Subject: Air-jet loom for terry towels

We equip towel mills and want a new loom for them, about 300 a year. It is an air-jet loom that weaves terry from two warps, one for the ground and one for the pile.

It should weave five towels side by side, each at least 370 mm wide off the loom; the sewing room cuts them apart. We need at least 550 picks a minute and pile loops up to 10 mm high. For borders and hems, eight groups of warp threads must each be free to go up or down at any pick. The weaver sets new patterns at the controls, without changing parts. There are two weft yarns to choose from.

The mills' warping machines and trolleys fix the beam flanges: 1000 mm for pile, 800 mm for ground. The ground warp pulls with up to 2000 N over its full width.

A loom has a bay 6.0 m wide and 2.5 m deep, under a beam hoist that clears 2.7 m. With full beams it may weigh 6 t. Each bay has 400 V three-phase, fused at 20 A, and dry air at 7 bar.

The looms run three shifts in humid halls at 30 °C, thick with lint. If the power fails or someone hits an emergency stop, the loom must come to rest and stay there. ISO 11111 applies.

We know that your works and suppliers cover plastics, electronics, castings in all the usual metals, forgings, sheet and tube work, extrusions, machining, gears, rubber, heat treatment and coating, so choose freely.

**Design reasoning**

**What the brief asks of the mechanism**

- The motor and pulleys give 1440 × 112/250 = 645 picks a minute, so one pick lasts 93 ms.
- A loop is pile yarn folded in two. Loops 10 mm high therefore need at least 20 mm between the loose picks and the finished cloth. I provide 28 mm.
- A full ground beam loads its drive with 2000 N × 0.4 m = 800 N m.

**Decisions**

1. **The pile beam goes above the ground beam.** Behind it, the 1000 mm flange would start at 1730 mm from the frames' front and end beyond 2.73 m, outside the 2.5 m bay. Stacked, the pile beam's axis lies at 1935 mm and its flange tops out at 2435 mm. The ground beam turns 30 mm above the floor and leaves backward, 10 mm under the back roll.

2. **Two cored iron frames stand 3000 mm apart.** The heald frames are 2800 mm wide, and their guides fill the rest. Each side frame is 1700 × 840 × 125 mm. Cast solid, the pair would weigh 2 × 1285 kg, about 1.5 t more than the estimated 1030 kg, and the loom would pass 6 t. The cores leave walls of 24 and 16 mm. Open pockets form the oil baths: one for the cranks in each frame, and one for the take-up gears in the left frame. Four steel stays tie the frames.

3. **The breast stay is also the air tank.** It is a 60 × 140 × 8 mm tube with welded ends. At 7 bar its 124 mm wall sees 0.7 × 124²/(2 × 8²) = 84 MPa, against 235 MPa yield. Six relay valves sit on it, close to the nozzles.

4. **The cloth moves to make pile, and the reed keeps its stroke.** Shortening the reed's stroke for two picks in three would put a shifting joint into the sley drive, where the reed sees about 0.0475 m × 67.5² = 220 m/s². Moving the cloth 28 mm within a pick takes 4 × 0.028/0.093² = 13 m/s².
   - One shaft moves cloth table and back roll forward by the same 28 mm. The warp pulls the table back and the roll forward, so these pulls largely cancel.
   - A 3 kW servo with a 20:1 gearbox swings a 40 mm crank through 41°. The ground warp's pull on the table alone would ask 2000 × 0.040 = 80 N m of its 269 N m. With acceleration, the peak is an estimated 240 N m. In that motion the servo would reach 2940 rpm, against 2000 rated; the 20 mm for 10 mm loops take 1770 at 550 picks.
   - The shaft is a 106 mm tube, so that the far lever keeps step with the driven one.
   - On the firm pick a servo-driven bar yields 160 mm × 10° = 28 mm and frees the pile warp.

5. **Cranks drive the sley from both ends.** A 31 mm crank, a 145 mm rod and a 150 mm lever swing the reed 24°, about 95 mm. Conjugate cams could hold the reed back longer. With cranks the tunnel is clear for an estimated 155°, or 40 ms, so the weft must average 2.2 m/0.040 s = 55 m/s. I accept that and keep round bearings in an oil bath. The sley is an aluminium extrusion on six cast swords with counterweights.

6. **Twenty-four relay nozzles carry the weft.** They stand 96 mm apart and cover the warp but for its first 76 mm, which the main nozzles serve. Two feeders, two tandem and two main nozzles give the choice of yarn.

7. **A rotary dobby lifts the eight heald frames.** Pattern cams would have to be changed for each border. With a servo per frame, each 19 kg frame on a 98 mm lift would peak near 0.9 kW. Eight together, with their different lifts, reach about 5 kW at each pick, where the installed 11.5 kW leave about 2.4 kW of the 20 A supply. With a dobby on the main shaft, the flywheel lends this power and takes it back.
   - In the dobby, a spring-loaded pawl couples each eccentric to one shaft. A solenoid's selector lifts the pawl out and locks the eccentric.
   - The shaft has to rest while this happens. A planet gear rolls round an equal sun, and a pin on its pitch circle stops once a pick. This gives 32° of rest, 8 ms.
   - The lifts grow from 70 to 98 mm toward the back, so that all lowered threads lie in one sheet.
   - In simple harmonic motion the last frame takes 19 × 56 = 1.06 kN, or 1.25 kN with its weight. That puts 1250 × 248/185 = 1.7 kN on its drive rod, which buckles at 6 kN. The margin covers the sharper peak that the rest brings: (1.5 × 1.06 + 0.19) × 248/185 = 2.4 kN.

8. **Beams and cloth have their own servos.** The ground let-off has a 100:1 worm and 17/140 gears, good for 935 N m. A load pin in the back roll's pivot governs it. The take-up roll needs 2000 × 0.0825 = 165 N m for the ground warp. It also winds the cloth through a chain and a clutch that slips at 40 N m. This takes 40 × 30/17 = 71 N m and gives back 25 N m through the cloth at a roll diameter of 262 mm. The sum is about 210 N m, all that a worm gearbox of size 050 would give here, and the pile warp's pull adds to it. The take-up therefore has the ground let-off's size 063, which through the 17/68 take-up gears gives 935 × 68/140 = 454 N m; both warps and the clutch ask 2500 × 0.0825 + 71 = 277 N m at most.
   - At 454 N m the take-up gears' teeth carry 454/0.085 = 5340 N. This bends the pinion's teeth with 5340/(40 × 2.5 × 0.30) = 178 MPa and presses the flanks with 190 × 2.5 × √(5340 × 1.25/(40 × 42.5)) = 940 MPa. Nitrided 42CrMo4 bears about 1000 MPa there, C45 only about 500, so both gears are of the former. The 6% left is too little: the servo's torque must be capped near the 277 N m asked, which gives 735 MPa. A washer and a screw hold the pinion in the gearbox's hollow shaft.
   - Under the pinion, the gear cover's lowest screw would meet the gearbox, so it stands beside it. This leaves 200 mm of the lower edge without a screw, where sealing compound backs the gasket.
   - The pile beam's 30:1 worm is not self-locking, and without power the beam would creep. To hold it takes 435 × 17/(140 × 30) = 1.8 N m at the servo. Let-offs and take-up share one type of servo, with a spring-applied brake of 2.4 N m.

9. **The cloth is held to width at the fell.** It shrinks from 2200 to 2120 mm. Ring temples dip into troughs of the table, and the cloth wraps them by 70°.

10. **The brake is applied by springs.** It gives 150 N m on the left crankshaft. Its coil is fed through two safety contacts, so a power cut or any of three emergency stops applies it.

11. **Oil and electronics are shielded from lint.** Cranks and take-up gears run in closed oil baths with gaskets. The dobby has an oil pan under a gasketed hood; its rods leave through a window under the link guard. The pins of the rods and terry links run in PTFE-lined bushes, and the cabinets have filter fans.

**How the pieces are made at 300 looms a year**

- Side frames, beam stands and dobby case: sand-cast iron with draft and machining stock, then milled and bored.
- Bell cranks, jacks and straps: steel C45 cut by laser. Each is flat and 8 mm thick, so a whole train fits the 20 mm pitch of the heald frames. Hub and eyes of cranks and jacks are bored in one set-up.
- Heald rails and side stays: aluminium extrusions, with the heald rods' slots in the rails' section.
- Lift blocks, 4800 a year: pressed and sintered bronze, which holds its own oil.
- Eccentrics: 42CrMo4, milled, nitrided and ground.
- Take-up pinion and gear: 42CrMo4, hobbed and nitrided.
- Cloth table: a steel plate welded to a steel box. The box is tapped after welding and stress relief.
- Dobby hood: vacuum-formed ABS, with drafted sides and round edges.
- Outer covers and guards: 2 mm sheet, cut by laser and bent.
- Bought: motors, gearboxes, brake, bearings, belts, chain, reed, healds, drop wires, feeders, valves, solenoids and switchgear.

**Order of assembly**

1. Left frame, stays, rocking shaft, take-up roll and terry shaft; then the right frame closes on them.
2. Cranks, bath covers, swords, sley and reed.
3. Brake, flywheel, pulleys and dobby; then each heald frame with its train, front to back; then selectors and motor.
4. Warp stays, leno, take-up drive, nozzles, table, cloth rolls, terry drive and warp stop.
5. Tension bar, beam stands, back roll, beams and feeders.
6. Warps, cabinets, covers, cables and hoses.

The endless toothed belts go in through 10 mm gaps between shaft ends, with the couplings pushed aside.

**Check against the brief**

| Target | Verdict |
|---|---|
| Five towels, 370 mm each | Met: (2120 + 10)/5 − 10 = 416 mm |
| 550 picks a minute | The pulleys give 645; power and weft flight to be tested |
| Loops 10 mm high | To be tested; 28 mm of shift allows nearly 14 mm, though not at full speed |
| Eight free groups, two wefts | Two wefts met; eight groups not shown: the selectors have 8 ms, but 6 N moves even the bare 40 g plunger its 6.5 mm in √(2 × 0.0065 × 0.04/6) = 9.3 ms. The solenoids must be stronger, and should bring the beaks to the discs' rims beforehand |
| Patterns set at the controls | No part is changed; the software isn't shown and has to be tested |
| Flanges 1000 and 800 mm | Met; the ground flange clears the terry shaft by 14 mm |
| Ground warp 2000 N | Met: the let-off needs 800 of 935 N m, the take-up at most 277 of 454 N m |
| Bay 6.0 × 2.5 × 2.7 m | Met: 5.34 × 2.17 × 2.44 m |
| 6 t with full beams | Met by estimate: 4.63 t threaded up, plus 0.51 t to fill beams and roll |
| 20 A at 400 V | Not shown: 11 500/(1.73 × 400) = 17 A without losses, and all drives at full current together would pass 20 A; their joint current must be worked out and capped |
| Air at 7 bar | Tank not shown: its safety valve allows 8 bar, so 96 MPa; welds and tapped holes to be worked out for fatigue, then pressure-tested |
| Three shifts, lint, 30 °C | To be tested, once the life of bearings and bushes and the cabinets' heat are worked out |
| Rest at a stop or power cut | Main shaft and all five servos braked; to be tested |
| ISO 11111 | Open: guards, run-on and noise to be assessed and measured |

**Weak spots still open**

- Flywheel and pulley alone hold about 0.77 kg m², or 1750 J at speed. For these the brake needs 1750/150 = 12 rad, nearly two picks; the sley, the heald frames and its response time add to that. The loom must be turned back to find a broken weft. Stopping within a pick takes a brake of over 1750/6.28 = 280 N m.
- The table bows by an estimated 3 mm under 2500 N from both warps, so the fell is not quite straight. The box must be deeper, unless the buyer agrees to the bow.
- A full 28 mm shift in one pick takes an estimated 240 of the drive's 269 N m. For this and its speed it needs a larger, faster servo, or the loom must run slower.

design.py (build123d, millimetres) builds the pieces and their assembly, and ends with product, the parts list, where each made piece names the folder of its shop programs. Its other words: bodies: what moves as one, the first standing still; joins: how the copies of a body hold; joints: a tree, each at 0 in the pose drawn; stops: copies that meet at the end of a range; loops: pins that close a linkage; couples: gears, screws, belts and cables; springs: their two ends; cables: drawn only; order: each copy with the way it comes from, and how far; show: about six seconds of the product at work; stands: false if it is held, hung or bolted down; mounted: what a wall, door or bench holds; yearly: how many are made in a year; spec: the ratings, loads, sizes and flows of such a product; drives: what moves each axis; tools: tool points with their payload; harnesses: wires and cables with their ends, holds and runs, cut to length; fills: oil, gas, sand, potting or vacuum in a vessel, not drawn. Part 1 of 10:

FILE: design.py
"""Terry towel air-jet loom. x runs along the weft from mid-loom, y back from the frames' front, z up from the floor.

Places on the side frames are (y, z), places in the shedding motion (x, z). The sizes come first, then the pieces, then the stages of assembly,
which say where each copy stands and which screws and keys hold it; a piece takes its screw holes and keyways from them.
"""

import math
from collections import defaultdict, namedtuple
from contextlib import contextmanager
from functools import cache

from build123d import *


# ================================================================ Sizes: fits and standard parts
RUN, PRESS, SEAT = 0.04, 0.04, 0.014  # off a running shaft; on a pressed one; on the m5 seat of a bearing or hub
STOCK, DRAFT = 3, 1.5  # machining stock and draft of the castings
SHEET, CLOTH, GASKET = 2, 2, 0.5
FLOAT = 1  # end room in the right-hand bearing seat of a long shaft
FOOT_GRIP = 19  # of the screws in a cast foot
BACKLASH = 0.05  # of the module
FAR = 4000
AXIS = (0, 0)
RIGHT, LEFT, BACK, FRONT, UP, DOWN = (Vector(way) for way in ((1, 0, 0), (-1, 0, 0), (0, 1, 0), (0, -1, 0), (0, 0, 1), (0, 0, -1)))
SIDES = (("Left", -1), ("Right", 1))
PITCH = {3: 0.5, 4: 0.7, 5: 0.8, 6: 1, 8: 1.25, 10: 1.5, 12: 1.75, 16: 2}  # ISO 261
CLEARANCE = {3: 3.4, 4: 4.5, 5: 5.5, 6: 6.6, 8: 9, 10: 11, 12: 13.5, 16: 17.5}  # ISO 273
COUNTERBORE = {4: 8, 5: 9.5, 6: 11, 8: 15, 10: 18, 12: 20, 16: 38}  # the last takes a hexagon head and its socket
CAP_HEADS = {3: (5.5, 2.5), 4: (7, 3), 5: (8.5, 4), 6: (10, 5), 8: (13, 6), 10: (16, 8), 12: (18, 10), 16: (24, 14)}  # ISO 4762: head, key
BUTTON_HEADS = {5: (9.5, 2.75, 3), 6: (10.5, 3.3, 4), 8: (14, 4.4, 5)}  # ISO 7380: head, height, key
HEX_HEADS = {6: (10, 4), 8: (13, 5.3), 10: (16, 6.4), 12: (18, 7.5), 16: (24, 10)}  # ISO 4017: spanner, height
SCREW_STANDARDS = {"Cap screw": "ISO4762", "Button screw": "ISO7380", "Hex bolt": "ISO4017", "Set screw": "ISO4026"}
BEARINGS = {6004: (20, 42, 12), 6205: (25, 52, 15), 6206: (30, 62, 16), 6208: (40, 80, 18), 6210: (50, 90, 20), 6212: (60, 110, 22)}  # ISO 15
KEY_PLAY = 0.06  # a hub's keyway is D10
KEY_SIZES = {25: (8, 7, 4, 3.3), 28: (8, 7, 4, 3.3), 30: (8, 7, 4, 3.3), 40: (12, 8, 5, 3.3), 45: (14, 9, 5.5, 3.8), 50: (14, 9, 5.5, 3.8), 60: (18, 11, 7, 4.4),
             65: (18, 11, 7, 4.4)}  # DIN 6885: wide, high, deep in the shaft and in the hub
SEAL_WIDE = 8  # DIN 3760

IRON, DUCTILE, STEEL, C45, ALLOY, CASE_STEEL = "cast iron", "ductile iron", "mild steel S235", "steel C45", "alloy steel 42CrMo4", "case-hardening steel 16MnCr5"
CAST_ALUMINIUM, EXTRUDED, ALUMINIUM, PANEL, BRONZE = "aluminium A356", "aluminium 6063-T6", "aluminium 6061-T6", "steel DC01", "bronze CuSn12"
GREY, BLUE, BEIGE, DARK, BLACK, BLACKENED = "#cfd8d2 paint", "#7fabe2 paint", "#b39f8c paint", "#4a4d4e paint", "#0d0f0e paint", "blackened steel"


# ================================================================ Sums that the sizes use
def snug(d):
    return d + SEAT


def tight(d):
    return d + PRESS


def shrunk(d):
    """The bore of a hub that is shrunk on a bearing's seat."""
    return d - PRESS


def less(a, b):
    return tuple(p - q for p, q in zip(a, b))


def polar(centre, radius, angle):
    return centre[0] + radius * math.cos(math.radians(angle)), centre[1] + radius * math.sin(math.radians(angle))


def heading(start, end):
    return math.degrees(math.atan2(end[1] - start[1], end[0] - start[0]))


def ring(centre, diameter, count, start=45):
    return [polar(centre, diameter / 2, start + 360 * k / count) for k in range(count)]


def grid(us, vs):
    return [(u, v) for u in us for v in vs]


def row(first, pitch, count):
    return [first + k * pitch for k in range(count)]


def elbow(pivot, arm, target, link):
    """The angle of an arm whose end lies a link's length from a target, anticlockwise from it."""
    span = math.dist(pivot, target)
    return heading(pivot, target) + math.degrees(math.acos((arm**2 + span**2 - link**2) / (2 * arm * span)))


# ================================================================ Sizes: frame
HALF, FRAME_WIDE, FRAME_LONG, FRAME_TOP = 1500, 125, 1700, 840  # the frames' inner faces lie HALF from mid-loom
OUTSIDE = HALF + FRAME_WIDE
WARP_LINE, WARP_SPAN, CLOTH_SPAN = 945, (-1295, 905), (-1270, 850)
INNER_WALL, OUTER_WALL, FRAME_STOCK = 24, 16, 5
CRANK_ROOM, CRANK_FLOOR = (415, 690, 415, 806), 30  # oil bath of the cranks
GEAR_ROOM, GEAR_FLOOR = (135, 362, 530, 806), 36  # oil bath of the take-up gears in the left frame
FRAME_WINDOW = (562, 750, 40, 385)  # passage of the dobby's rods
# Each cored room with the diameter and places of its core holes
FRAME_ROOMS = (([(20, 130), (110, 24), (545, 24), (545, 390), (20, 390)], 100, [(150, 140), (290, 290)]),
               ([(766, 24), (1180, 24), (1180, 400), (766, 400)], 100, [(850, 250), (1100, 140)]),
               ([(717, 415), (1180, 415), (1180, 806), (717, 806)], 100, [(800, 700), (1105, 690)]),
               ([(1195, 24), (1590, 24), (1680, 130), (1680, 400), (1195, 400)], 100, [(1290, 140), (1570, 280)]),
               ([(1195, 415), (1680, 415), (1680, 806), (1195, 806)], 100, [(1290, 680), (1590, 540)]))
FRONT_ROOMS = {"Left": ([(20, 405), (388, 405), (388, 505), (110, 505), (110, 806), (20, 806)], 60, [(65, 745), (65, 455), (325, 455)]),
               "Right": ([(20, 405), (388, 405), (388, 806), (20, 806)], 100, [(95, 720), (300, 490)])}
ANCHOR_POCKET, ANCHOR_DEEP = (45, 85, 30, 72), 44  # for the nuts of M16 floor anchors
SPARE_TAPS = ((31, 119), (20, 51), (159, 44))  # M10 in the left frame's inner face
LIFTING_HOLES = (150, 1600)  # M16 for eye bolts
LID, OUTER_SEAT, LID_RIM = 18, 110, 26  # the baths' covers, and where their bearings begin
STAY_PLATE = 16
STAY_HALF = HALF - STAY_PLATE
BREAST_STAY, BREAST_SECTION, BREAST_BOLTS = (370, 690), (60, 140, 8), (16, 95)  # it is also the relay nozzles' air tank
REAR_STAYS, REAR_SECTION, REAR_BOLTS = ((820, 540), (850, 100)), (100, 120, 8), (76, 30)
FOOT_STAY, FOOT_SECTION, FOOT_STAY_BOLTS = (455, 120), (60, 160, 8), (58, 62)
FOOT_CLAMPS = (-1150, -480, 510)

# ================================================================ Sizes: beat-up
MAIN, MAIN_D, COUPLING_X = (535, 520), 50, 1320
ROCKER, ROCKER_D = (475, 720), 80
CRANK, CON_ROD, ROCKER_ARM, CRANK_X = 31, 145, 150, 70
CRANK_PIN, SHELL_D, WRIST_PIN, WRIST_BUSH, ROD_HALF, ROD_WEB, ROD_BOLTS = 50, 55, 30, 34, 17, 12, 37
WRIST_SEATS = (28, 32)
CAP_DOWEL, CAP_DOWELS = (5, 16), ((-11.5, -40), (11.5, 40))  # they locate the big end's cap, and (x, z) in its joint
CRANK_WEBS, WEB_LOBES = (33, 52, 88, 107), (((-9, 0), 84), ((CRANK, 0), 72))
FORK_GAP, FORK_HUB = 17.5, 38
CRANK_AT = polar(MAIN, CRANK, 0)
LEVER_POSE = elbow(ROCKER, ROCKER_ARM, CRANK_AT, CON_ROD)
SLEY_POSE = LEVER_POSE - sum(elbow(ROCKER, ROCKER_ARM, MAIN, CON_ROD + way * CRANK) for way in (-1, 1)) / 2  # the reed stands upright at mid-stroke
BEAT_UP = heading(polar(ROCKER, ROCKER_ARM, elbow(ROCKER, ROCKER_ARM, MAIN, CON_ROD + CRANK)), MAIN) + 180  # the crank's angle, from which a loom's timing is counted
SWORDS, SWORD_WIDE, SWORD_BOLTS = row(-1200, 480, 6), 48, 56
SLEY_HALF, SLEY_SECTION = 1455, (-28, 22, 135, 180)  # from the rocking shaft
REED_START, REED_Y, REED_Z, TUNNEL = -1310, (-9, -1), (160, 288), (-11, 230.5)
WEDGE_FOOT, WEDGE_ANGLE = 9, 8
DENT_PITCH = 20  # dents, healds and drop wires are drawn in bundles
GAPS = row(WARP_SPAN[0] + DENT_PITCH / 2, DENT_PITCH, 110)

# ================================================================ Sizes: shedding
HEALD_FRAMES, HEALD_FRONT, HEALD_PITCH, HEALD_HALF, HEALD_THICK, SIDE_STAY = 8, 576, 20, 1400, 12, 28
STACK = HEALD_FRAMES * HEALD_PITCH
LINK, LINK_GAP = 8, 0.2  # levers lie in one plane, links and the frames' hooks in the next
HEALD_MIDDLE = 1.5 * LINK + LINK_GAP  # behind the front of a frame's levers
STACK_BACK, STACK_MIDDLE = HEALD_FRONT + STACK, HEALD_FRONT + HEALD_MIDDLE + (STACK - HEALD_PITCH) / 2
RAIL_HALF = HEALD_HALF - SIDE_STAY
HEALD_LONG, EYE_LEVEL = 280, 16  # ISO 11677; level eyes stand over the warp line, so that the shed opens evenly about the reed's tunnel
CARRIER, CARRIER_HEAD, CARRIER_PROUD, CARRIER_PLAY = 3, 6, 10, 0.3  # a heald rod's T-head lies in a slot of its rail
TOP_RAIL, BOTTOM_RAIL = (EYE_LEVEL + HEALD_LONG / 2 + CARRIER_PROUD, 336), (-270, EYE_LEVEL - HEALD_LONG / 2 - CARRIER_PROUD)  # from the warp line
RAIL_SCREWS, RAIL_WALLS = (250, -200), {"Front top rail": 2.6, "Top rail": 2, "Bottom rail": 1.8}
RAIL_SKIRT = (88, 3)  # edge and thickness of the skirt that shields the first frame's healds; the shed is lowest there, and passes under it
RAIL_HOLE_D, RAIL_HOLE_Z, RAIL_HOLES = 8, 109, row(-1260, 42, 61)
RAIL_EYE_D, RAIL_EYE_X = 6, 1346  # for the hooks that lift the frame out
SPACERS, SPACER_WIDE, SPACER_Z = (-1090, -590, 0, 590, 1090), 52, (133, 402)
GUIDE_WIDE, GUIDE_Z, GUIDE_LINER = 200, (960, 1098), (-10, 12)
LINER_Z = (GUIDE_Z[0], GUIDE_Z[1] + 10)
LINK_PIN, LINK_BUSH, LINK_EYE = 16, (18, 20), 38
ROD_PIN, ROD_BUSH, ROD_EYE, ROD_FLAT = 22, (25, 28), 46, 110
RODS = {"Drive rod": (15, 28), "Tie rod": (12, 32)}  # thick and high between their flat ends: they buckle at 6 and 3.7 kN
LEVER_SHAFT, LEVER_SHAFT_END, LEVER_HUB, OIL_WAY, OIL_JET = 30, 25, 38, 5, 1.5
BELL_X, BELL_Z, BELL_DRIVE, BELL_TIE, LIFT_BLOCK = (-1000, 600), 440, 185, 130, 26
BELL_ARMS = (176, 176, 200, 200, 224, 224, 248, 248)  # the frames lift 70, 79, 89 and 98, so that all lowered ends lie in one sheet
BELL_SWING = (-12.2, 10.7)
HOOK_HIGH, HOOK_FOOT, HOOK_JAWS, HOOK_SHIFT = WARP_LINE + BOTTOM_RAIL[0] - BELL_Z, 12, (20, 18), 34  # a frame that is pushed so far to the left lifts out
DOBBY_SHAFT, DOBBY_SHAFT_D, DOBBY_GROOVE = (2400, 230), 45, (10, 17.5)
JACK, JACK_DRIVE, JACK_LONG = (2240, 380), 150, 250
THROW, SHEAVE_D, STRAP_RING, DISC_D = 22, 100, 106, 140
SHEAVE_PLAY = 0.15  # half of it goes when the strap's bush is pressed in
ECCENTRIC_BUSH = (50, 14)  # outside, long
STRAP_LONG = math.hypot(DOBBY_SHAFT[0] - JACK[0], THROW)
DRIVE_ROD_ENDS = ((BELL_X[1], BELL_Z - BELL_DRIVE), (JACK[0], JACK[1] - JACK_LONG))
PAWL_PIVOT, PAWL_STUD, PAWL_PLAY, PAWL_POCKET, PAWL_LIFT, PAWL_BACK = (42, 20), 10, 0.12, 5.4, 8, 37
PAWL_SPRING = (0.6, 5, 20, 26, 14)  # wire, outside, fitted, free, coils
BEAK, BEAK_CLEAR, BEAK_LOCK = (21, 29), 4.5, 2  # a selector's beak: its levels over the shaft, and its ways to the disc's rim and on into the notch
SELECTOR_THICK, SELECTOR_STROKE, SELECTOR_BRIDGE, SELECTOR_LUG = 6, BEAK_CLEAR + BEAK_LOCK, (104, 118), 10
GUIDE_HALF, GUIDE_SOLE, GUIDE_TOP, GUIDE_GALLERY = 55, 90, SELECTOR_BRIDGE[1] + LINK_GAP, 97  # of the selectors, from the dobby's shaft
MAGNET, MAGNET_Z, MAGNET_BAR = (32, 95), 136, (12, 35)
MAGNET_FACE = SELECTOR_LUG + SELECTOR_STROKE + MAGNET_BAR[0]
DOBBY_X, DOBBY_Y, NOSE_X, NOSE_FRONT, DOBBY_FLOOR, DOBBY_SEAM = (2150, 2650), (515, 870), (2150, 2550), 370, 50, 304
DOBBY_WALL, DOBBY_TAPER, HOOD_WALL = 12, 3, 4
DOBBY_PLATE, DOBBY_PLATE_BOLTS, DOBBY_BEARINGS = 26, (2250, 2456), {-1: 6208, 1: 6206}  # in front and behind
DOBBY_BOLTS = grid((2195, 2560), (640, 820))
HOOD = ((2120, 390, 10), (2277, 440, 120), (2383, 517, 60), (2490, 532, 200), (2656, 420, 70))
CASE_RIM_X, CASE_RIM_HIGH, HOOD_GASKET = (HOOD[0][0] - 10, HOOD[-1][0] + 10), 28, 2  # the pan's rim reaches under both ends of the hood, whose oil runs back inside
CASE_TOP = DOBBY_SEAM - HOOD_GASKET
HOOD_SCREWS = (*grid(row(2150, 160, 4), [DOBBY_Y[1] - 6]), *grid((2138, 2610), [DOBBY_Y[0] + 7]))
HOOD_BULGE, HOOD_ARCHES, HOOD_CORNER = (2360, 290), ((280, 10), (220, 3)), 24  # each arch with its diameter and its face behind the rim
HOOD_GUSSET, NOSE_LEDGE = ((2440, 290), (2592, 290), (2580, 416), (2440, 368)), 90
BEVEL_BOX, BEVEL_FLANGE, BEVEL_BORE, BEVEL_BOLTS = 140, 12, 30, 156
DOBBY_INPUT = (HEALD_FRONT - LINK_GAP - DOBBY_PLATE - BEVEL_FLANGE - BEVEL_BOX / 2, DOBBY_SHAFT[1])
# The modulator: a planet rolls round an equal sun, and a pin on its pitch circle drives a slotted arm. Once a pick the pin comes to rest;
# the dobby's shaft then stays within the pawls' play for 32 degrees of the main shaft, 8 ms at full speed
SUN_MODULE, SUN_TEETH, SUN_X, SUN_WIDE, SUN_HUB = 2, 23, 2227, 24, (40, 22)
PLANET_RADIUS, NEEDLE_BEARING = SUN_MODULE * SUN_TEETH / 2, (25, 32, 26)
PLANET_WEB, PLANET_PIN, DWELL_BLOCK, DWELL_ARM = 10, 14, (24, 20, 22), 11
PLANET_BEARING, CONE_PROUD = (25, 47, 34), 0.7  # two taper roller bearings 32005 back to back take the crank's tilting moment
PLANET_SEAT, PLANET_EYE, CUP_GROOVE = PLANET_BEARING[1] - 0.03, 62, (6.1, 1.5)  # N7; a set screw stands in the groove between the cups
CARRIER_X, CARRIER_WIDE = SUN_X + SUN_WIDE + CONE_PROUD, PLANET_BEARING[2]
PLANET_WEB_X = CARRIER_X + CARRIER_WIDE + CONE_PROUD
MODULATOR_BRACKET, MODULATOR_SEAT, MODULATOR_BOLTS, MODULATOR_JET = (SUN_HUB[1] + 2 * BEARINGS[6205][2], 45), 35, (-30, 12), (52, 32)
INPUT_COUPLING, INPUT_COUPLING_X, BELT_GAP = 90, NOSE_X[0] - 55, 10  # an endless belt goes in between the shafts' ends, with the coupling pushed aside
OIL_PUMP, OIL_PUMP_BOX = (2295, 215), (70, 70, 52)
BED_BOLTS = ((500, 85), (815, 85))
BED_FORK = (2012, 2032, 360, 425)  # for an M16 floor anchor

# ================================================================ Sizes: main drive, leno and warp stop
MOTOR, MOTOR_X, MOTOR_H, MOTOR_SHAFT, MOTOR_FEET = (1020, 680), 1900, 112, (28, 60), grid((70, 210), (-95, 95))  # IEC 112M B3
MOTOR_BOLTS, MOTOR_TRAVEL = grid((945, 1095), (330, 450)), (-20, 25)  # the bracket slides forward to take the belt, and is jacked back to tension it
JACK_POST, JACK_POST_D, JACK_POST_SEAT = (865, 407.5), 26, 14
V_BELT_X, V_PULLEYS, V_PULLEY_HALF, V_GROOVES, MAIN_PULLEY_HUB = 1866, (112, 250), 20, (-12, 0, 12), 45  # ISO 4183 SPZ
FLYWHEEL, FLYWHEEL_X, PULLEY_RIM = (250, 100), 1648, (280, 160, 110)  # with the main pulley's rim (outside, inside, reach) it holds the speed within 5% each way
TOOTH_PITCH, TOOTH_GAP, PULLEY_FLANGE, PULLEY_HUB = 8, (5.4, 3), 3, 14  # ISO 13050 8M
DOBBY_BELT_X, DOBBY_PULLEY, DOBBY_BELT = 1780, 64, 50
IDLER, IDLER_D, IDLER_WIDE, IDLER_THROW = (415, 362), 80, 56, 12  # its hub is turned about the screw to tension the belt
IDLER_SCREW = (IDLER[0], IDLER[1] - IDLER_THROW)
LENO_BELT_X, LENO_PULLEY, LENO_BELT, LENO_BELT_TEETH = 1420, 32, 20, 145
BRAKE_D, BRAKE_LONG, BRAKE_CIRCLE = 217, 83, 196
LENO_STANDS, LENO_MODULE, LENO_TEETH, LENO_BOBBIN = ((-1350, 1), (990, -1), (1375, -1)), 2, (40, 80), 46
LENO_AXIS, LENO_CROSSINGS = WARP_LINE + 24, (280, 10)  # the leno ends open about the tunnel too, and cross so long after beat-up, left and right
LENO_LEVEL, LENO_CENTRES = LENO_AXIS - LENO_MODULE * sum(LENO_TEETH) / 2, TOOTH_PITCH * (LENO_BELT_TEETH - LENO_PULLEY) / 2
LENO_SHAFT = (MAIN[0] + math.sqrt(LENO_CENTRES**2 - (LENO_LEVEL - MAIN[1]) ** 2), LENO_LEVEL)
LENO_BOLTS, LENO_TRAVEL = (22, 50), 3  # the stands slide so far each way to tension the belt
SHROUD_THICK, SHROUD_RIM, SHROUD_SCREWS = 10, 10, grid((-39, 39), [37])  # round each leno's gears; the screws count from the pinion
LENO_SOLE = REAR_STAYS[0][1] + REAR_SECTION[1] / 2
STOP_BARS, STOP_BAR_Z, STOP_BRACKET = row(990, 25, 4), 1000, (965, 1090)
WARP_STAYS, WARP_STAY_THICK, WARP_STAY_BOLTS = row(GAPS[0] - DENT_PITCH, 28 * DENT_PITCH, 5), 5, (510, 570)  # they stand in gaps of the warp
WARP_ROD_D, WARP_RODS = 16, ((962, WARP_LINE - 10), (962, WARP_LINE + 12), (1092, WARP_LINE - 10))  # the shed ends between the first two
SEARCH_LEVER = ((1440, 978, 985), (1440, 978, 1060), (1440, 790, 1230))
STOP_LAMP = (1440, 1050, 1015)

# ================================================================ Sizes: servos and their gearboxes
Servo = namedtuple("Servo", "flange long spigot circle screw shaft reach")
Worm = namedtuple("Worm", "centres half wide circle spigot proud ratio")
SERVOS = {"Small": Servo(80, 175, 70, 90, 6, 19, 35), "Tension": Servo(130, 190, 110, 145, 8, 22, 55), "Terry": Servo(130, 290, 110, 145, 8, 22, 55)}
SERVO_FLANGE, SERVO_SOCKET = 10, (14, 55)  # the socket stands out so far, and lies so far from the end
WORMS = {"Pile": Worm(50, 60, 92, 85, 70, 2.5, 30), "Large": Worm(63, 72, 112, 95, 80, 3, 100)}  # sizes 050 and 063
WORM_BORE, WORM_NECK, WORM_RECESS = 25, 20, 4
PLANETARY, PLANETARY_X, PLANETARY_RATIO = Servo(142, 240, 130, 165, 10, 40, 102), HALF + 24, 20

# ================================================================ Sizes: take-up
TAKE_UP, TAKE_UP_D, TAKE_UP_TUBE, ROLL_HALF, PLUG = (245, 695), 165, (159, 143), 1440, 40
TAKE_UP_MODULE, TAKE_UP_TEETH, TAKE_UP_FACE = 2.5, (17, 68), (44, 84)
TAKE_UP_PINION = polar(TAKE_UP, TAKE_UP_MODULE * sum(TAKE_UP_TEETH) / 2, -90)
PRESS_ROLL_D, FRONT_ROLL_D, FRONT_ROLLS = 60, 45, ((35, 820), (10, 642))
PRESS_ANGLE, PRESS_SPREAD, PRESS_REACH = 110, 25, (TAKE_UP_D + PRESS_ROLL_D) / 2 + CLOTH + RUN  # both lie where the cloth leaves the take-up roll
PRESS_ROLLS, YOKE_EYES = ([polar(centre, PRESS_REACH, angle + way * PRESS_SPREAD) for way in (-1, 1)] for centre, angle in ((TAKE_UP, PRESS_ANGLE), (AXIS, 90)))
YOKE_WIDE, YOKE_Z, YOKE_LEDGE, YOKE_LIFT = 30, (74, 134), 72, 1  # from the take-up roll's axis
PRESS_SCREW, PRESS_SPRING = (20, 120, 16, 22), (4.5, 30, 58, 72, 7)  # shoulder and thread; wire, outside, fitted, free, coils: 500 N
ROLL_PLATE, ROLL_BOSS, ROLL_PLATE_BOLTS = 22, 54, ((40, 730), (100, 805), (160, 732))
YOKE_X = HALF - ROLL_BOSS + YOKE_WIDE / 2
CLOTH_ROLLER, ROLLER_TUBE, ROLLER_HALF, ROLLER_NECK, TOWEL_ROLL_D = (170, 293), (105, 93), 1438, (40, 30), 262
CRADLE_WIDE, CRADLE_BOLTS, LATCH_PIVOT, BUFFERS = 48, ((-95, 5), (48, -22)), (52, 40), (("Small", (142, 184)), ("Large", (219, 156)))
TOWELS, TOWEL_LANE = 5, 10
CHAIN_X, CHAIN_PITCH, SPROCKETS = 1650, 12.7, (30, 17)  # ISO 606 08B
CHAIN_HALF, CHAIN_SLACK, RIDER_D, RIDER_THROW = 6, 2, 60, 14

# ================================================================ Sizes: terry motion and cloth table
TERRY_SHAFT, BACK_STUD, TERRY_ARMS, LEVER_X, LEVER_WIDE = (960, 715), (1560, 745), (80, 150), 1466, 28  # the ground beam's flanges pass under the back roll
TERRY_TUBE, TERRY_HALF, TERRY_PLUG = (106, 88), 1400, 80  # a tube, so that the far lever keeps step with the driven one
TERRY_DRIVE, TERRY_CRANK, TERRY_SWING, CLOTH_SHIFT = (850, 1060), 40, 41, 28
TERRY_POSE = 180 - TERRY_SWING / 2
TERRY_LINK_ENDS = (polar(TERRY_DRIVE, TERRY_CRANK, TERRY_POSE), polar(TERRY_SHAFT, TERRY_ARMS[1], 180))
SHRUNK_BORE = shrunk(40)  # of the levers that are shrunk on a bearing's seat
TERRY_BRACKET_HALF, TERRY_COVER_X, TERRY_COVER_TOP = 86, (-1745, -1405), 1180
BACK_ROLL, BACK_ROLL_TUBE = polar(BACK_STUD, TERRY_ARMS[1], 90), (110, 78)
TABLE_TOP, TABLE_LIP, LIP_SPAN = WARP_LINE - CLOTH, (324, 404), (-1388, 1046)  # the cloth drops plumb from the lip, so that the fell moves as far as the table
TABLE_PLATE, TABLE_BEAM, TABLE_SHOE = 12, (60, 100, 8), 12  # a steel plate on a steel box, which the warp's full pull bows by 3
TABLE_BACK, TABLE_SOLE = TABLE_LIP[0] + TABLE_BEAM[0], TABLE_TOP - TABLE_PLATE - TABLE_BEAM[1]
TABLE_MIDDLE, CARRIAGE_TOP = (TABLE_BACK - TABLE_BEAM[0] / 2, TABLE_SOLE + TABLE_BEAM[1] / 2), TABLE_SOLE - TABLE_SHOE
TABLE_PIN, TABLE_HALF = (TABLE_MIDDLE[0], TERRY_SHAFT[1] + TERRY_ARMS[1]), LEVER_X - LINK - 2 * LINK_GAP
TABLE_NOTCH, SHOE_SCREW = TABLE_PIN[1] + 20, (10, 8, 13)  # the beam's ends are cut down so far; shoulder, thread and its length
CLOTH_DROP = (TABLE_LIP[0] - CLOTH / 2, 790)
FELL = 419  # where the tunnel's root stands at beat-up
TABLE_RAILS, RAIL_Y, RAIL_SOLE, RAIL_BOLTS = (-1130, 0, 1130), (340, 444), CARRIAGE_TOP - 28, (372, 432)  # ISO 12090 size 15
CARRIAGE_Y, CARRIAGE_BOLTS = 404, grid((-13, 13), (-13, 13))
BREAST_TOP = BREAST_STAY[1] + BREAST_SECTION[1] / 2
TEMPLES, TEMPLE_Y, TEMPLE_FOOT, TEMPLE_ARM = (-1310, 920), 360, 76, 300
TEMPLE_RING, TEMPLE_RINGS, TEMPLE_Z = 18, row(12, 10, 26), 4  # the rings dip into a trough of the table, which wraps the cloth 70 degrees round them
TROUGH, TROUGH_LONG = (21, 9, 2), 290  # wide, deep, radius of its lips
CUTTER_BOX, CUTTER_SWING, BLADE, BLADE_LAP = (40, 28), 24, 2, 0.8
CUTTERS = ((-1321, 390, 954), (LIP_SPAN[1], 358, TABLE_TOP + CUTTER_BOX[1] / 2))  # the left one stands still, and the reed lays the weft into it at the fell
CUTTER_ARM, CUTTER_FOOT = (376, 388), (-1530, -1510)
CUTTER_EDGE = ((18, -13), (38, -13))  # from the spindle

# ================================================================ Sizes: stands and beams
STAND_JOINT, STAND_BACK, STAND_DEEP, STAND_SLIM, STAND_WEB, STAND_FOOT = 1410, 1470, 122, 65, 18, 24
PILE_BEAM, GROUND_BEAM, FLANGE_D, YARN_D = (1405, 1935), (1330, 430), {"Pile": 1000, "Ground": 800}, {"Pile": 680, "Ground": 620}
BLOCK_HIGH, BLOCK_WIDE, BLOCK_BOLTS, BLOCK_X = 70, 40, 85, {"Pile": 1510, "Ground": 1455}
BEAM_SEAT, HORN_BACK = PILE_BEAM[1] - BLOCK_HIGH, 1296
STANDS = {"lower": [(1170, FRAME_TOP), (STAND_BACK, FRAME_TOP), (STAND_BACK, STAND_JOINT), (1055, STAND_JOINT), (1055, 1275), (1130, 1110), (1155, 1000)],
          "upper": [(1055, STAND_JOINT), (1465, STAND_JOINT), (1465, 1790), (1505, 1830), (1505, BEAM_SEAT), (HORN_BACK, BEAM_SEAT), (HORN_BACK, 2000), (1232, 2000), (1040, 1832),
                    (1035, 1600)]}
STAND_BOLTS, STAND_BOLT_X = {"lower": (1250, 1418), "upper": (1125, 1418)}, 75
STAND_HOLES, HORN_EYE, WEB_HOLES = (1300, 1362), (1255, 1955), ((1275, 1684), (1420, 1684))
BARREL_TUBE, BARREL_HALF, BARREL_PITCH, FLANGE_HUB, FLANGE_RIBS, COLLAR = (214, 180), 1400, 6, (290, 70), 20, (280, 30)
JOURNAL_CORE, BEAM_PLUG, BEAM_PIN = 32, 80, (20, 200)  # a cross pin through barrel and plug carries the let-off's torque
BEAM_MODULE, BEAM_TEETH, BEAM_GEAR_X, BEAM_GEAR_WIDE, PINION_ANGLE = 4, (17, 140), 1412, 35, {"Pile": 230, "Ground": 180}
BEAM_GEAR_HUB, BEAM_GEAR_BOLTS, BEAM_GEAR_GRIP = 180, 130, 24  # four M16 clamp the gear to its journal's collar
PILE_PINION, GROUND_PINION = (polar(centre, BEAM_MODULE * sum(BEAM_TEETH) / 2, angle) for centre, angle in zip((PILE_BEAM, GROUND_BEAM), PINION_ANGLE.values()))
CROSS_TUBE, CROSS_TUBE_D, SOCKET, EDGE_COLLARS = (1120, 1318), 90, (125, 91, 108), (-1315, 885)
GUIDE_ARMS, GUIDE_ARM_Z, GUIDE_ARM_D, TOP_GUIDE_Y, GUIDE_ARM_END = (-670, 510), 1342, 24, 562, 1055
GUIDE_ROLL, GUIDE_ROLL_TUBE = (1225, 1200), (76, 66)
TENSION_SHAFT, TENSION_ARM, TENSION_POSE, TENSION_X, TENSION_BAR_D, TENSION_SWING = (1285, 1075), 160, 220, 1330, 40, 10
TENSION_BAR = polar(TENSION_SHAFT, TENSION_ARM, TENSION_POSE)
BEAM_LEVER, BEAM_LEVER_LONG, BEAM_LEVER_ANGLE = (1095, 1505), 510, 124
CREEL_X, CREEL_Z, CREEL_SPINDLES, CREEL_Y, CREEL_HIGH = (1560, 1740), (1112, 1300), row(1626, 42, 3), 1560, 215
WARP_END = STOP_BARS[-1] + 15

# ================================================================ Sizes: weft
RELAY_HOLDERS, RELAY_NOZZLES, RELAY_TIP, RELAY_AIM = row(-1075, 384, 6), row(-144, 96, 4), 225, (10, 4)  # the jets aim back and up, into the tunnel
VALVE_LEAD, VALVE_Y = 330, 376
APRON, GALLERY = (-42, SLEY_SECTION[0], 141, 176), (-35, 163)  # on the sley's front
NOZZLE_BLOCK, NOZZLE_LONG, NOZZLE_SEAT, NOZZLE_FAN, NOZZLE_APART, NOZZLE_CONE = 40, 130, 12, 5, 15, 15
NOZZLE_MOUTH = 22
NOZZLE_THROAT = NOZZLE_MOUTH + 2.5 / math.tan(math.radians(NOZZLE_CONE / 2))
TANDEM, TANDEM_BOLTS, TANDEM_SHEET = (-1870, 500, 721), (-1595, -1535), 4
SUCTION_PIPE = tuple((x, 490, z) for x, z in ((-1720, FRAME_TOP + TANDEM_SHEET), (-1720, 985), (-1790, 1070)))
SUCTION_HOLE = (10, TANDEM[2] + TUNNEL[1] - SUCTION_PIPE[0][2])  # diameter, and level over the foot
FEELERS = (1072, 1285)  # a good pick reaches the first, only a broken one the second
FEEDER_X, FEEDERS, FEEDER_Z, FEEDER_POST_Y, FEEDER_BEAM, FEEDER_TUBE = -2490, (400, 600), 985, 300, (250, 1030, 855), (50, 50, 4)
FEEDER_BASE, FEEDER_SOLE, FEEDER_FEET = (-2565, -2250, 175, 800), (60, 75), grid((-2530, -2285), (200, 775))
YARN_POST_Y, TENSIONER_Z, YARN_RAIL = 993, 1150, ((0, 1100, 1318), (0, 349, 1318), (0, 349, 1085))

# ================================================================ Sizes: covers and consoles
COVER_FRONT, COVER_KNEE, COVER_FOOT, COVER_END, LEG_SIDE, BOX_FLOOR = -45, 430, (-5, 80), 2010, 1715, 705
CONSOLE_EDGE, CONSOLE_TOP, CONSOLE_FOOT = {"Left": 830, "Right": 800}, ((COVER_FRONT, 910), (230, 975)), 30
STRIP_SCREWS, PAD_SCREWS = (130, 350, 560), (1528, 1598)
BUTTON_HOLE, BUTTON_PLATE, BUTTON_DEEP = 22.3, (1530, 1642, 30, 252), 42  # IEC 60947-5-1
BUTTONS = (("Emergency stop", 1610, 215), ("Start button", 1556, 200), ("Jog button", 1560, 140), ("Jog button", 1612, 140), ("Stop button", 1586, 75))
SIDE_BUTTON, NAME_PLATE, TOUCH_PANEL, PANEL_CUT = (10, 885), (1655, 1995, 22, 266), (-1825, 140), (251, 166)
FRONT_COVER, FRONT_COVER_SCREWS = ((-10, 885), (280, 928)), (40, 200)
KEY_HOLE, CONSOLE_END = 14, 8  # a long key reaches each press screw through the front cover, whose own screws go into thick plates
COVER_BEAM, COVER_BEAM_AT = (60, 40, 3), 125  # under the front cover, which the weaver leans on
BELT_COVER_X, BELT_COVER = (1645, 1995), ((884, 826), (388, 826), (388, 526), (358, 526), (268, 474), (268, 80))
COVER_POSTS, GRIPS, GRIP_CUT = ((330, 420), (740, 780), (330, 140)), ((1862, 404), (580, 742)), (84, 32)
PLATE_HOLE_D, PLATE_HOLES = 4, ((1775, 140), (1830, 140))  # for the mill's number plate
OILING_HOLE = (2066, 436)  # a screw shuts it; the rods' pins are oiled through it
SHAFT_COVER, SHAFT_COVER_END = ((512, 320), (363, 320), (363, 75)), NOSE_X[0] - 9
LINK_GUARD, LINK_GUARD_Y, LINK_GUARD_STEP = ((2345, 505), (2240, 630), (BELT_COVER_X[1], 630)), (611, 860), (521, 420, CASE_RIM_X[0] - 5)
PULLEY_GUARD_BACK, PULLEY_GUARD_TOP, JUNCTION_BOX, LUBRICATOR = 1105, BELT_COVER[0][1] - SHEET - 1, (1810, 1030), (325, 605)
BELT_COVER_BACK, GUARD_LAP = MOTOR[0] - 120, BELT_COVER[0][0] - 30  # the guards on the motor's bracket slide inside the belt cover
COVER_BRACE, SIDE_POST, GREASE_PORTS = ((440, 697), (503, 455)), (59, 499), ((300, 585), (350, 585))
LENO_GUARD = (1406, 775, 915, 924)  # left edge, front, back, top

# ================================================================ Sizes: cabinets, boards and services
Cabinet = namedtuple("Cabinet", "place wide deep high")
Door = namedtuple("Door", "cabinet low high hinged lock swing")
CABINETS = {"Control": Cabinet(Pos(1640, 1680, 0), 565, 440, 1272), "Dobby": Cabinet(Pos(2523, 1315, 0) * Rot(0, 0, 90), 353, 285, 715)}
DOORS = {"Upper": Door("Control", 692, 1255, -1, 970, 88), "Lower": Door("Control", 115, 678, -1, 393, 65), "Dobby": Door("Dobby", 110, 708, 1, 385, 210)}
CABINET_FLOOR, DOOR_DEEP, DOOR_MARGIN, DOOR_RIM, HINGE_AT, LOCK_IN, LOCK_D = 100, 22, 14, 24, (7, -14), 56, 20
FAN, FAN_CUT, MAIN_SWITCH, AERIAL_BOX = (128, 606), 125, (340, 950), (320, 70)
CONTROL_VENTS, REAR_STOP = {"Filter fan": (130, 220), "Outlet filter": (130, 1130)}, (130, 950)  # in the control cabinet's left wall, by the warp beams
ROOF_PLUG = (250, 142)
PLATE_DEEP, RAIL_LEVELS, DRIVE_LEVEL = 20, (1130, 860), 430
# Each device on a rail with its rail, place along it, and its width, height and depth
DEVICES = {"Drive breaker": (0, 130, 54, 90, 70), "Contactor": (0, 55, 45, 86, 95), "Outlet block": (0, -135, 160, 90, 50), "Power supply": (1, -185, 80, 124, 127),
           "Safety relay": (1, -105, 45, 100, 115), "Control fuse": (1, -136, 12, 70, 70)}
INVERTERS = (("Inverter", -190), ("Terry drive", -85), *(("Servo drive", x) for x in row(0, 66, 4)))
DRIVE_HIGH, DRIVE_DEEP = 230, 180
BOARD, BOARD_LEVEL = (220, 107, 1.6), 22
Terminal = namedtuple("Terminal", "pitch x side nets")
BUS = ("GND", "CAN_H", "CAN_L")


def fed(*nets):
    """Terminals in pairs, each net behind one of 24 V."""
    return [each for net in nets for each in ("+24V", net)]


def numbered(word, first, last):
    return [f"{word}{number}" for number in range(first, last + 1)]


CONTROLLER_TERMINALS = {
    "J1": Terminal(5.08, -88, 1, fed("GND")), "J2": Terminal(3.81, -60, 1, [*BUS]), "J3": Terminal(5.08, -88, -1, ["+24V_VALVES", *BUS]),
    "J4": Terminal(5.08, -60, -1, ["+24V_DOBBY", *BUS]), "J5": Terminal(3.81, -32, -1, ["+24V", "GND", "ENC_A", "ENC_B", "ENC_Z"]), "J6": Terminal(5.08, 88, -1, fed("BRAKE")),
    "J7": Terminal(3.81, -4, -1, ["+24V", "STOP", "START", "FORWARD", "REVERSE", "READY"]), "J8": Terminal(3.81, 20, -1, fed("FAN")), "J9": Terminal(3.81, 36, -1, fed("PUMP")),
    "J10": Terminal(3.81, 56, -1, ["+24V", "LAMP", "GND", "WARP_STOP"]), "J11": Terminal(3.81, -36, 1, fed("SAFE")), "J12": Terminal(3.81, 70, 1, ["+24V", "GND", "MILL_A", "MILL_B"])}
DRIVER_TERMINALS = {
    "J1": Terminal(5.08, -88, 1, ["+24V", *BUS]), "J2": Terminal(5.08, 52, 1, ["+24V", *BUS]), "J3": Terminal(3.81, -68, -1, fed(*numbered("OUT", 1, 8))),
    "J4": Terminal(3.81, 2, -1, fed(*numbered("OUT", 9, 16))), "J5": Terminal(3.81, 80, -1, fed(*numbered("OUT", 17, 20))), "J6": Terminal(3.81, 85, 1, fed(*numbered("IN", 1, 4))),
    "J7": Terminal(3.81, 18, 1, ["+24V", "GND", "IN5", "+24V", "GND", "IN6"]), "J8": Terminal(3.81, -58, 1, [*BUS])}
CABLE_HOLE, CABLE_HOLE_D, CABLE_TRAY = (990, 128), 70, (900, 1030, 88, 138)
SERVICE_UNIT, VALVE_BLOCK, TANK_INLET, TANK_DRAIN, TANK_RELIEF = (1470, 700), (-1580, 410), -1400, -1320, 830

# ================================================================ Sizes: wiring
MOUNT_HIGH, WEFT_LANE = 7, 352
TRAY_TIES, TRAY_LANES, TIE_SLOT, TIE_HOLE = range(1300, -1181, -310), {"Motor": 1004, "Control": 968}, (3, 6), 6
PLATE_TIES, EARTH_STUDS, FRAME_EARTH = ((-244, 980), (-244, 720), (244, 590)), (770, 810), (1640, 160)
EARTH_X, RELIEF_LEVEL, RELIEF_TIES = 205, 170, (-244, *(x for _, x in INVERTERS), 218, 244)
SEAL_HOLES = {-264: 5, **dict.fromkeys(RELIEF_TIES, 10), RELIEF_TIES[0]: 17, RELIEF_TIES[-2]: 12, RELIEF_TIES[-1]: 26}  # place and size of each bundle that leaves the cabinet
DOBBY_GLAND = 262

# Cut list: the free length of each stretch of a harness, in the order of its runs
CUT_LENGTHS = {
    "Mains": (415, 512, 255, 230), "Switched line": (390,), "Protected line": (143,), "Contactor link": (130,), "Drive line": (140,), "Earth": (258, 342, 210),
    "Frame bond": (404, 280, 280, 280, 0), "Drive feeds": (150, 270, 220, 320, 410, 480, 545, 615), "Supply feed": (474,), "Control supply": (75, 75, 175, 65, 95),
    "First coil": (313,), "Second coil": (274,), "Drive bus": (800,), "Bus link 1": (240,), "Bus link 2": (220,), "Bus link 3": (195,), "Bus link 4": (195,), "Bus link 5": (195,),
    "Brake feed": (700,), "Radio": (600,), "Thermistor": (505,), "Left buttons": (520, 135, 135, 135, 135), "Panel": (350,), "Feeder bus": (565, 772, 501, 360), "Feeder link": (345,),
    "Air supply": (990,), "Tank hose": (740, 1000), "Block hose": (495, 640), "Relay hose": (195,), "Front main hose": (279,), "Rear main hose": (274,),
    "Front tandem hose": (590,), "Rear tandem hose": (645,), "Suction hose": (490,), "Cabinet fan": (320, 186, 186, 150), "Rear stop": (555,), "Warp tension": (385, 300, 0, 190, 270),
    "Guide oil": (130,), "Jack oil": (135,), "Modulator oil": (190,), "Left grease": (530, 395, 302, 302, 302, 302, 302, 302, 302, 215), "Right grease": (500, 390, 302, 302, 125),
    "Dobby magnets": (165, 160, 190, 38, 100, 0, 160, 160, 250, 230, 205, 185, 165, 145, 125, 105),
    "Motor cables": (152, 147, 147, 147, 147, 147, 485, 465, 473, 493, 525, 565, 508, 1280, 321, 840, 311, 311, 311, 311, 311, 311, 311, 311, 540, 655, 71, 475, 595, 570, 560, 383,
                     665, 530, 665, 585, 1125, 462, 285, 475),
    "Control cables": (495, 625, 595, 420, 380, 365, 355, 550, 550, 555, 550, 421, 572, 513, 285, 575, 311, 311, 311, 311, 311, 311, 311, 311, 710, 340, 720, 235, 940, 450, 460,
                       580, 200, 250, 210, 560, 443, 385, 500, 415, 225, 205, 175, 160, 770, 290, 340, 375, 245, 145, 145, 145, 145, 145, 595),
    "Weft cables": (260, 185, 415, 540, 262, 261, 386, 386, 386, 386, 267, 254, 215, 480, 225, 75, 75, 75, 75, 75, 485, 390, 225, 220),
}


# ================================================================ Places
def tangent(first, second):
    """Where a band leaves one wheel for the next, as an angle on both. A wheel is (centre, diameter); a negative one is passed clockwise."""
    return heading(first[0], second[0]) - math.degrees(math.acos((first[1] - second[1]) / 2 / math.dist(first[0], second[0])))


def facing(at, way, along=None):
    """The place of a piece whose z points that way."""
    return Plane(at, along or (BACK if abs(Vector(way).X) > 0.5 else RIGHT), way).location


def turned_to(hand):
    """A piece that is drawn for the right side is turned round for the left."""
    return Rot(0, 0, 90 - 90 * hand)


def carried(place, points):
    return [tuple((place * Pos(*point)).position) for point in points]


def turned_way(place, way):
    return tuple((place * Pos(*way)).position - place.position)


# ================================================================ Sketches: (y, z) across x, (x, z) across y, (x, y) across z
ADD, CUT, KEEP = Mode.ADD, Mode.SUBTRACT, Mode.INTERSECT
WAYS = {"x": RIGHT, "y": BACK, "z": UP}


def across(axis, level=0):
    return Plane(WAYS[axis] * level, BACK if axis == "x" else RIGHT, FRONT if axis == "y" else WAYS[axis])


def closed(stops):
    """A sketch whose edge runs through points and arcs of three points, with straight lines between them."""
    with BuildSketch() as sketch:
        with BuildLine():
            arcs = [ThreePointArc(*stop, mode=Mode.PRIVATE) for stop in stops if len(stop) == 3]
            add(arcs + [Line(a[-1], b[0], mode=Mode.PRIVATE) for a, b in zip(stops, [*stops[1:], stops[0]]) if math.dist(a[-1], b[0]) > 1e-6])
        make_face()
    return sketch.sketch


def outline(corners, radius=0):
    """A polygon with round corners; a third number is a corner's own radius."""
    corners, stops = list(corners), []
    for before, corner, after in zip([corners[-1], *corners], corners, [*corners[1:], corners[0]]):
        r, coming = corner[2] if len(corner) > 2 else radius, heading(before, corner)
        turn = (heading(corner, after) - coming + 180) % 360 - 180
        half = math.radians(abs(turn) / 2)
        middle = polar(corner, r / math.cos(half) - r, coming + turn / 2 + math.copysign(90, turn))
        stops.append([polar(corner, -r * math.tan(half), coming), middle, polar(corner, r * math.tan(half), coming + turn)] if r and abs(turn) > 0.1 else [tuple(corner[:2])])
    return closed(stops)


def oblong(u0, u1, v0, v1, radius=0, grow=0):
    (u0, u1), (v0, v1) = sorted((u0, u1)), sorted((v0, v1))
    return outline([(u0 - grow, v0 - grow), (u1 + grow, v0 - grow), (u1 + grow, v1 + grow), (u0 - grow, v1 + grow)], radius)


def discs(diameter, *centres):
    with BuildSketch() as sketch:
        with Locations(*centres or [AXIS]):
            Circle(diameter / 2)
    return sketch.sketch


def strips(wide, high, centres):
    with BuildSketch() as sketch:
        with Locations(*centres):
            Rectangle(wide, high)
    return sketch.sketch


def hexagon(flats):
    return outline(ring(AXIS, flats / math.cos(math.pi / 6), 6, 0))


def wrapped(*wheels, grow=0):
    """The area inside a band round wheels (centre, diameter), which are listed anticlockwise."""
    wheels = [(centre, diameter + 2 * grow) for centre, diameter in wheels]
    leaving = [tangent(a, b) for a, b in zip(wheels, [*wheels[1:], wheels[0]])]
    return closed([[polar(centre, diameter / 2, a + share * ((b - a) % 360)) for share in (0, 0.5, 1)] for (centre, diameter), a, b in zip(wheels, [leaving[-1], *leaving], leaving)])


def beside(points, by, shut=False):
    """The corners of a line that runs so far to the left of another, each with the angle that it turns there."""
    ways = [heading(a, b) for a, b in zip(points, [*points[1:], *points[:shut]])]
    turns = [(coming, (going - coming + 180) % 360 - 180) for coming, going in zip([ways[-shut], *ways], [*ways, ways[-1]])]
    return [(polar(point, by / math.cos(math.radians(turn / 2)), coming + turn / 2 + 90), turn) for point, (coming, turn) in zip(points, turns)]


def folded(points, thick=SHEET):
    """The section of a folded sheet; the points follow one face, and the metal lies to their left."""
    other = beside(points, thick)
    near = [(*point, thick * (1 + (turn > 0)) * bool(turn)) for point, (_, turn) in zip(points, other)]
    return outline(near + [(*point, thick * (1 + (turn < 0)) * bool(turn)) for point, turn in other[::-1]])


def ribbon(wheels, thick):
    """The section of cloth or warp from the first wheel to the last, round those between."""
    wheels = [(centre, d and d + math.copysign(CLOTH, d)) for centre, d in wheels]
    leaving = [tangent(a, b) for a, b in zip(wheels, wheels[1:])]
    sweeps = [(a, (b - a) % math.copysign(360, d)) for (_, d), a, b in zip(wheels, [leaving[0], *leaving], [*leaving, leaving[-1]])]
    right, left = ([[polar(centre, (d + side * thick) / 2, a + share * turn) for share in (0, 0.5, 1)[:3 if turn else 1]] for (centre, d), (a, turn) in zip(wheels, sweeps)] for side in (1, -1))
    return closed(right + [stop[::-1] for stop in left[::-1]])


def scalloped(diameter, teeth, wide, deep):
    """A rim with round gaps, for a toothed belt or a chain."""
    rim, turn, half = diameter / 2, 360 / teeth, math.degrees(wide / diameter)
    return closed([arc for angle in row(0, turn, teeth) for arc in ([polar(AXIS, rim, angle - half), polar(AXIS, rim - deep, angle), polar(AXIS, rim, angle + half)],
                                                                    [polar(AXIS, rim, angle + each) for each in (half, turn / 2, turn - half)])])


def gear_section(module, teeth):
    """Involute teeth of 20 degrees, ISO 53."""
    pressure, pitch = math.radians(20), module * teeth / 2
    base, root, tip = pitch * math.cos(pressure), pitch - 1.25 * module, pitch + module

    def half(radius):
        rolled = math.acos(min(1, base / radius))
        return math.degrees((math.pi / 2 - BACKLASH) / teeth + math.tan(pressure) - pressure - math.tan(rolled) + rolled)

    start, stops = max(base, root), []
    flank = [(r, half(r)) for r in (start, 0.6 * start + 0.4 * tip, tip)]
    blend = [(root + module * up, half(root) + math.degrees(module * out / root)) for up, out in (((0, 0.45), (0.17, 0.12), (0.55, 0)) if start > root + module / 2 else [AXIS])]
    for angle in row(0, 360 / teeth, teeth):
        stops += [[polar(AXIS, r, angle + way * turn) for r, turn in arc[::-way]] for way, arc in ((-1, blend), (-1, flank), (1, flank), (1, blend))]
    return closed(stops)


# ================================================================ Features, for use inside BuildPart
def slab(axis, sketch, start, end, mode=ADD):
    extrude(across(axis, min(start, end)) * sketch, abs(end - start), WAYS[axis], mode=mode)


def block(x0, x1, y0, y1, z0, z1, mode=ADD):
    with Locations(((x0 + x1) / 2, (y0 + y1) / 2, (z0 + z1) / 2)):
        Box(abs(x1 - x0), abs(y1 - y0), abs(z1 - z0), mode=mode)


def boss(axis, diameter, start, end, *centres):
    slab(axis, discs(diameter, *centres), start, end)


def bore(axis, diameter, start, end, *centres):
    slab(axis, discs(diameter, *centres), start, end, CUT)


def faced(x=(-FAR, FAR), y=(-FAR, FAR), z=(-FAR, FAR)):
    """Takes a casting's stock off, down to these faces."""
    block(*x, *y, *z, KEEP)


def drafted(axis, sketch, start, end, mode=ADD, angle=DRAFT, edge=0):
    """An extrusion that narrows from start to end, where its edge may be round."""
    with BuildPart() as lump:
        extrude(sketch, abs(end - start), taper=angle)
        if edge:
            fillet(lump.edges().group_by(Axis.Z)[-1], edge)
        if (end < start) != (axis == "y"):
            mirror(about=Plane.XY, mode=Mode.REPLACE)
    add(across(axis, start) * lump.part, mode=mode)


def crowned(axis, sketch, start, end, edge=0):
    """An extrusion with draft both ways from a parting in its middle."""
    for level in (start, end):
        drafted(axis, sketch, (start + end) / 2, level, edge=edge)

def spun(axis, sketch, mode=ADD, centre=AXIS):
    """Revolves a half section that is drawn as (along the axis, radius)."""
    origin = across(axis).from_local_coords(centre)
    revolve(Plane(origin, WAYS[axis], WAYS[axis].cross(across(axis).x_dir)) * sketch, Axis(origin, WAYS[axis]), mode=mode)


def stepped(axis, start, *steps, hole=0, edge=1, centre=AXIS):
    """A turned piece from start through steps of (diameter, end), with a chamfer at both ends."""
    corners = [corner for (d, end), begin in zip(steps, [start, *(end for _, end in steps)]) for corner in ((begin, d / 2), (end, d / 2))]
    (a, first), (b, last), way = corners[0], corners[-1], math.copysign(edge, steps[-1][1] - start)
    ends = [(a, first - edge), (a + way, first), *corners[1:-1], (b - way, last), (b, last - edge)] if edge else corners
    spun(axis, outline([(a, hole / 2), *ends, (b, hole / 2)]), centre=centre)


def bent_rod(diameter, points, radius, hole=0):
    with BuildLine(mode=Mode.PRIVATE) as path:
        FilletPolyline(*points, radius=radius)
    sweep(Plane(points[0], z_dir=less(points[1], points[0])) * (discs(diameter) - discs(hole) if hole else discs(diameter)), path.wire())


def other_hand(side):
    """A handed piece is drawn for the right side."""
    if side == "Left":
        mirror(about=Plane.YZ, mode=Mode.REPLACE)


def screw_holes(name):
    """Cuts the clearance holes, counterbores and threads of all screws that meet a piece."""
    for (d, deep, _), places in holes_of(name).items():
        with Locations(*(facing(at, way) for at, way in places)):
            Cylinder(d / 2, deep, align=(Align.CENTER, Align.CENTER, Align.MAX), mode=CUT)


def keyways(name):
    """Cuts the seats of a shaft's keys, or the way in a hub."""
    first = f"{name}-1"
    for key in KEYS:
        wide, high, sunk, proud = KEY_SIZES[key.d]
        if first in (key.shaft, key.hub):
            place = place_of(first).inverse() * facing(key.at, key.side, key.along)
            if first == key.shaft:
                extrude(place * Pos(0, 0, key.d / 2 - sunk) * key_plan(wide, key.length), high, mode=CUT)
            else:
                extrude(place * strips(400, wide + KEY_PLAY, [AXIS]), key.d / 2 + proud, mode=CUT)


# ================================================================ Lists of the product
PIECES, PLACES, BODY_OF, HOLES = {}, defaultdict(list), {}, defaultdict(list)
KEYS, JOINS, JOINTS, LOOPS, COUPLES, SPRINGS, DRIVES, STOPS, ORDER, EARTH_BOLTS = ([] for _ in range(10))
Key = namedtuple("Key", "shaft hub at along side d length")


def listed(entry):
    """Enters the piece that a function makes in the parts list, under the function's name."""
    def enter(make):
        folder = make.__name__.removeprefix("make_")
        name = folder.replace("take_up", "take-up").replace("let_off", "let-off").replace("v_belt", "v-belt").replace("_", " ").capitalize()
        PIECES[name] = entry if "bought" in entry else {"folder": folder, **entry}
        return cache(make)
    return enter


def made(material, finish, **more):
    return listed({"material": material, "finish": finish, **more})


def bought(what, material, finish, grams, **more):
    return listed({"bought": what, "material": material, "finish": finish, "grams": grams, **more})


def male(d, pitch, length):
    return [{"male": True, "d": d, "pitch": pitch, "from": (0, 0, 0), "to": (0, 0, -length)}]


def piece_of(copy):
    return copy.rpartition("-")[0]


def place_of(copy):
    return PLACES[piece_of(copy)][int(copy.rpartition("-")[2]) - 1]


def holes_of(name):
    """A piece's holes in its own coordinates: mouths and ways out, by diameter, depth and pitch."""
    found = defaultdict(dict)
    for copy, at, way, *size in HOLES[name]:
        back = place_of(copy).inverse()
        at, way = carried(back, [at])[0], turned_way(back, way)
        found[tuple(size)][tuple(round(value, 2) for value in (*at, *way))] = at, way
    return {size: list(places.values()) for size, places in found.items()}


def tapped(name):
    return [{"male": False, "d": d, "pitch": pitch, "from": at, "to": tuple(Vector(at) - Vector(way) * deep)} for (d, deep, pitch), places in holes_of(name).items() if pitch for at, way in places]


def stand(name, place, body="frame"):
    """Gives a piece one more copy, and returns its name."""
    PLACES[name].append(place if isinstance(place, Location) else Pos(*place))
    copy = f"{name}-{len(PLACES[name])}"
    BODY_OF[copy] = body
    return copy
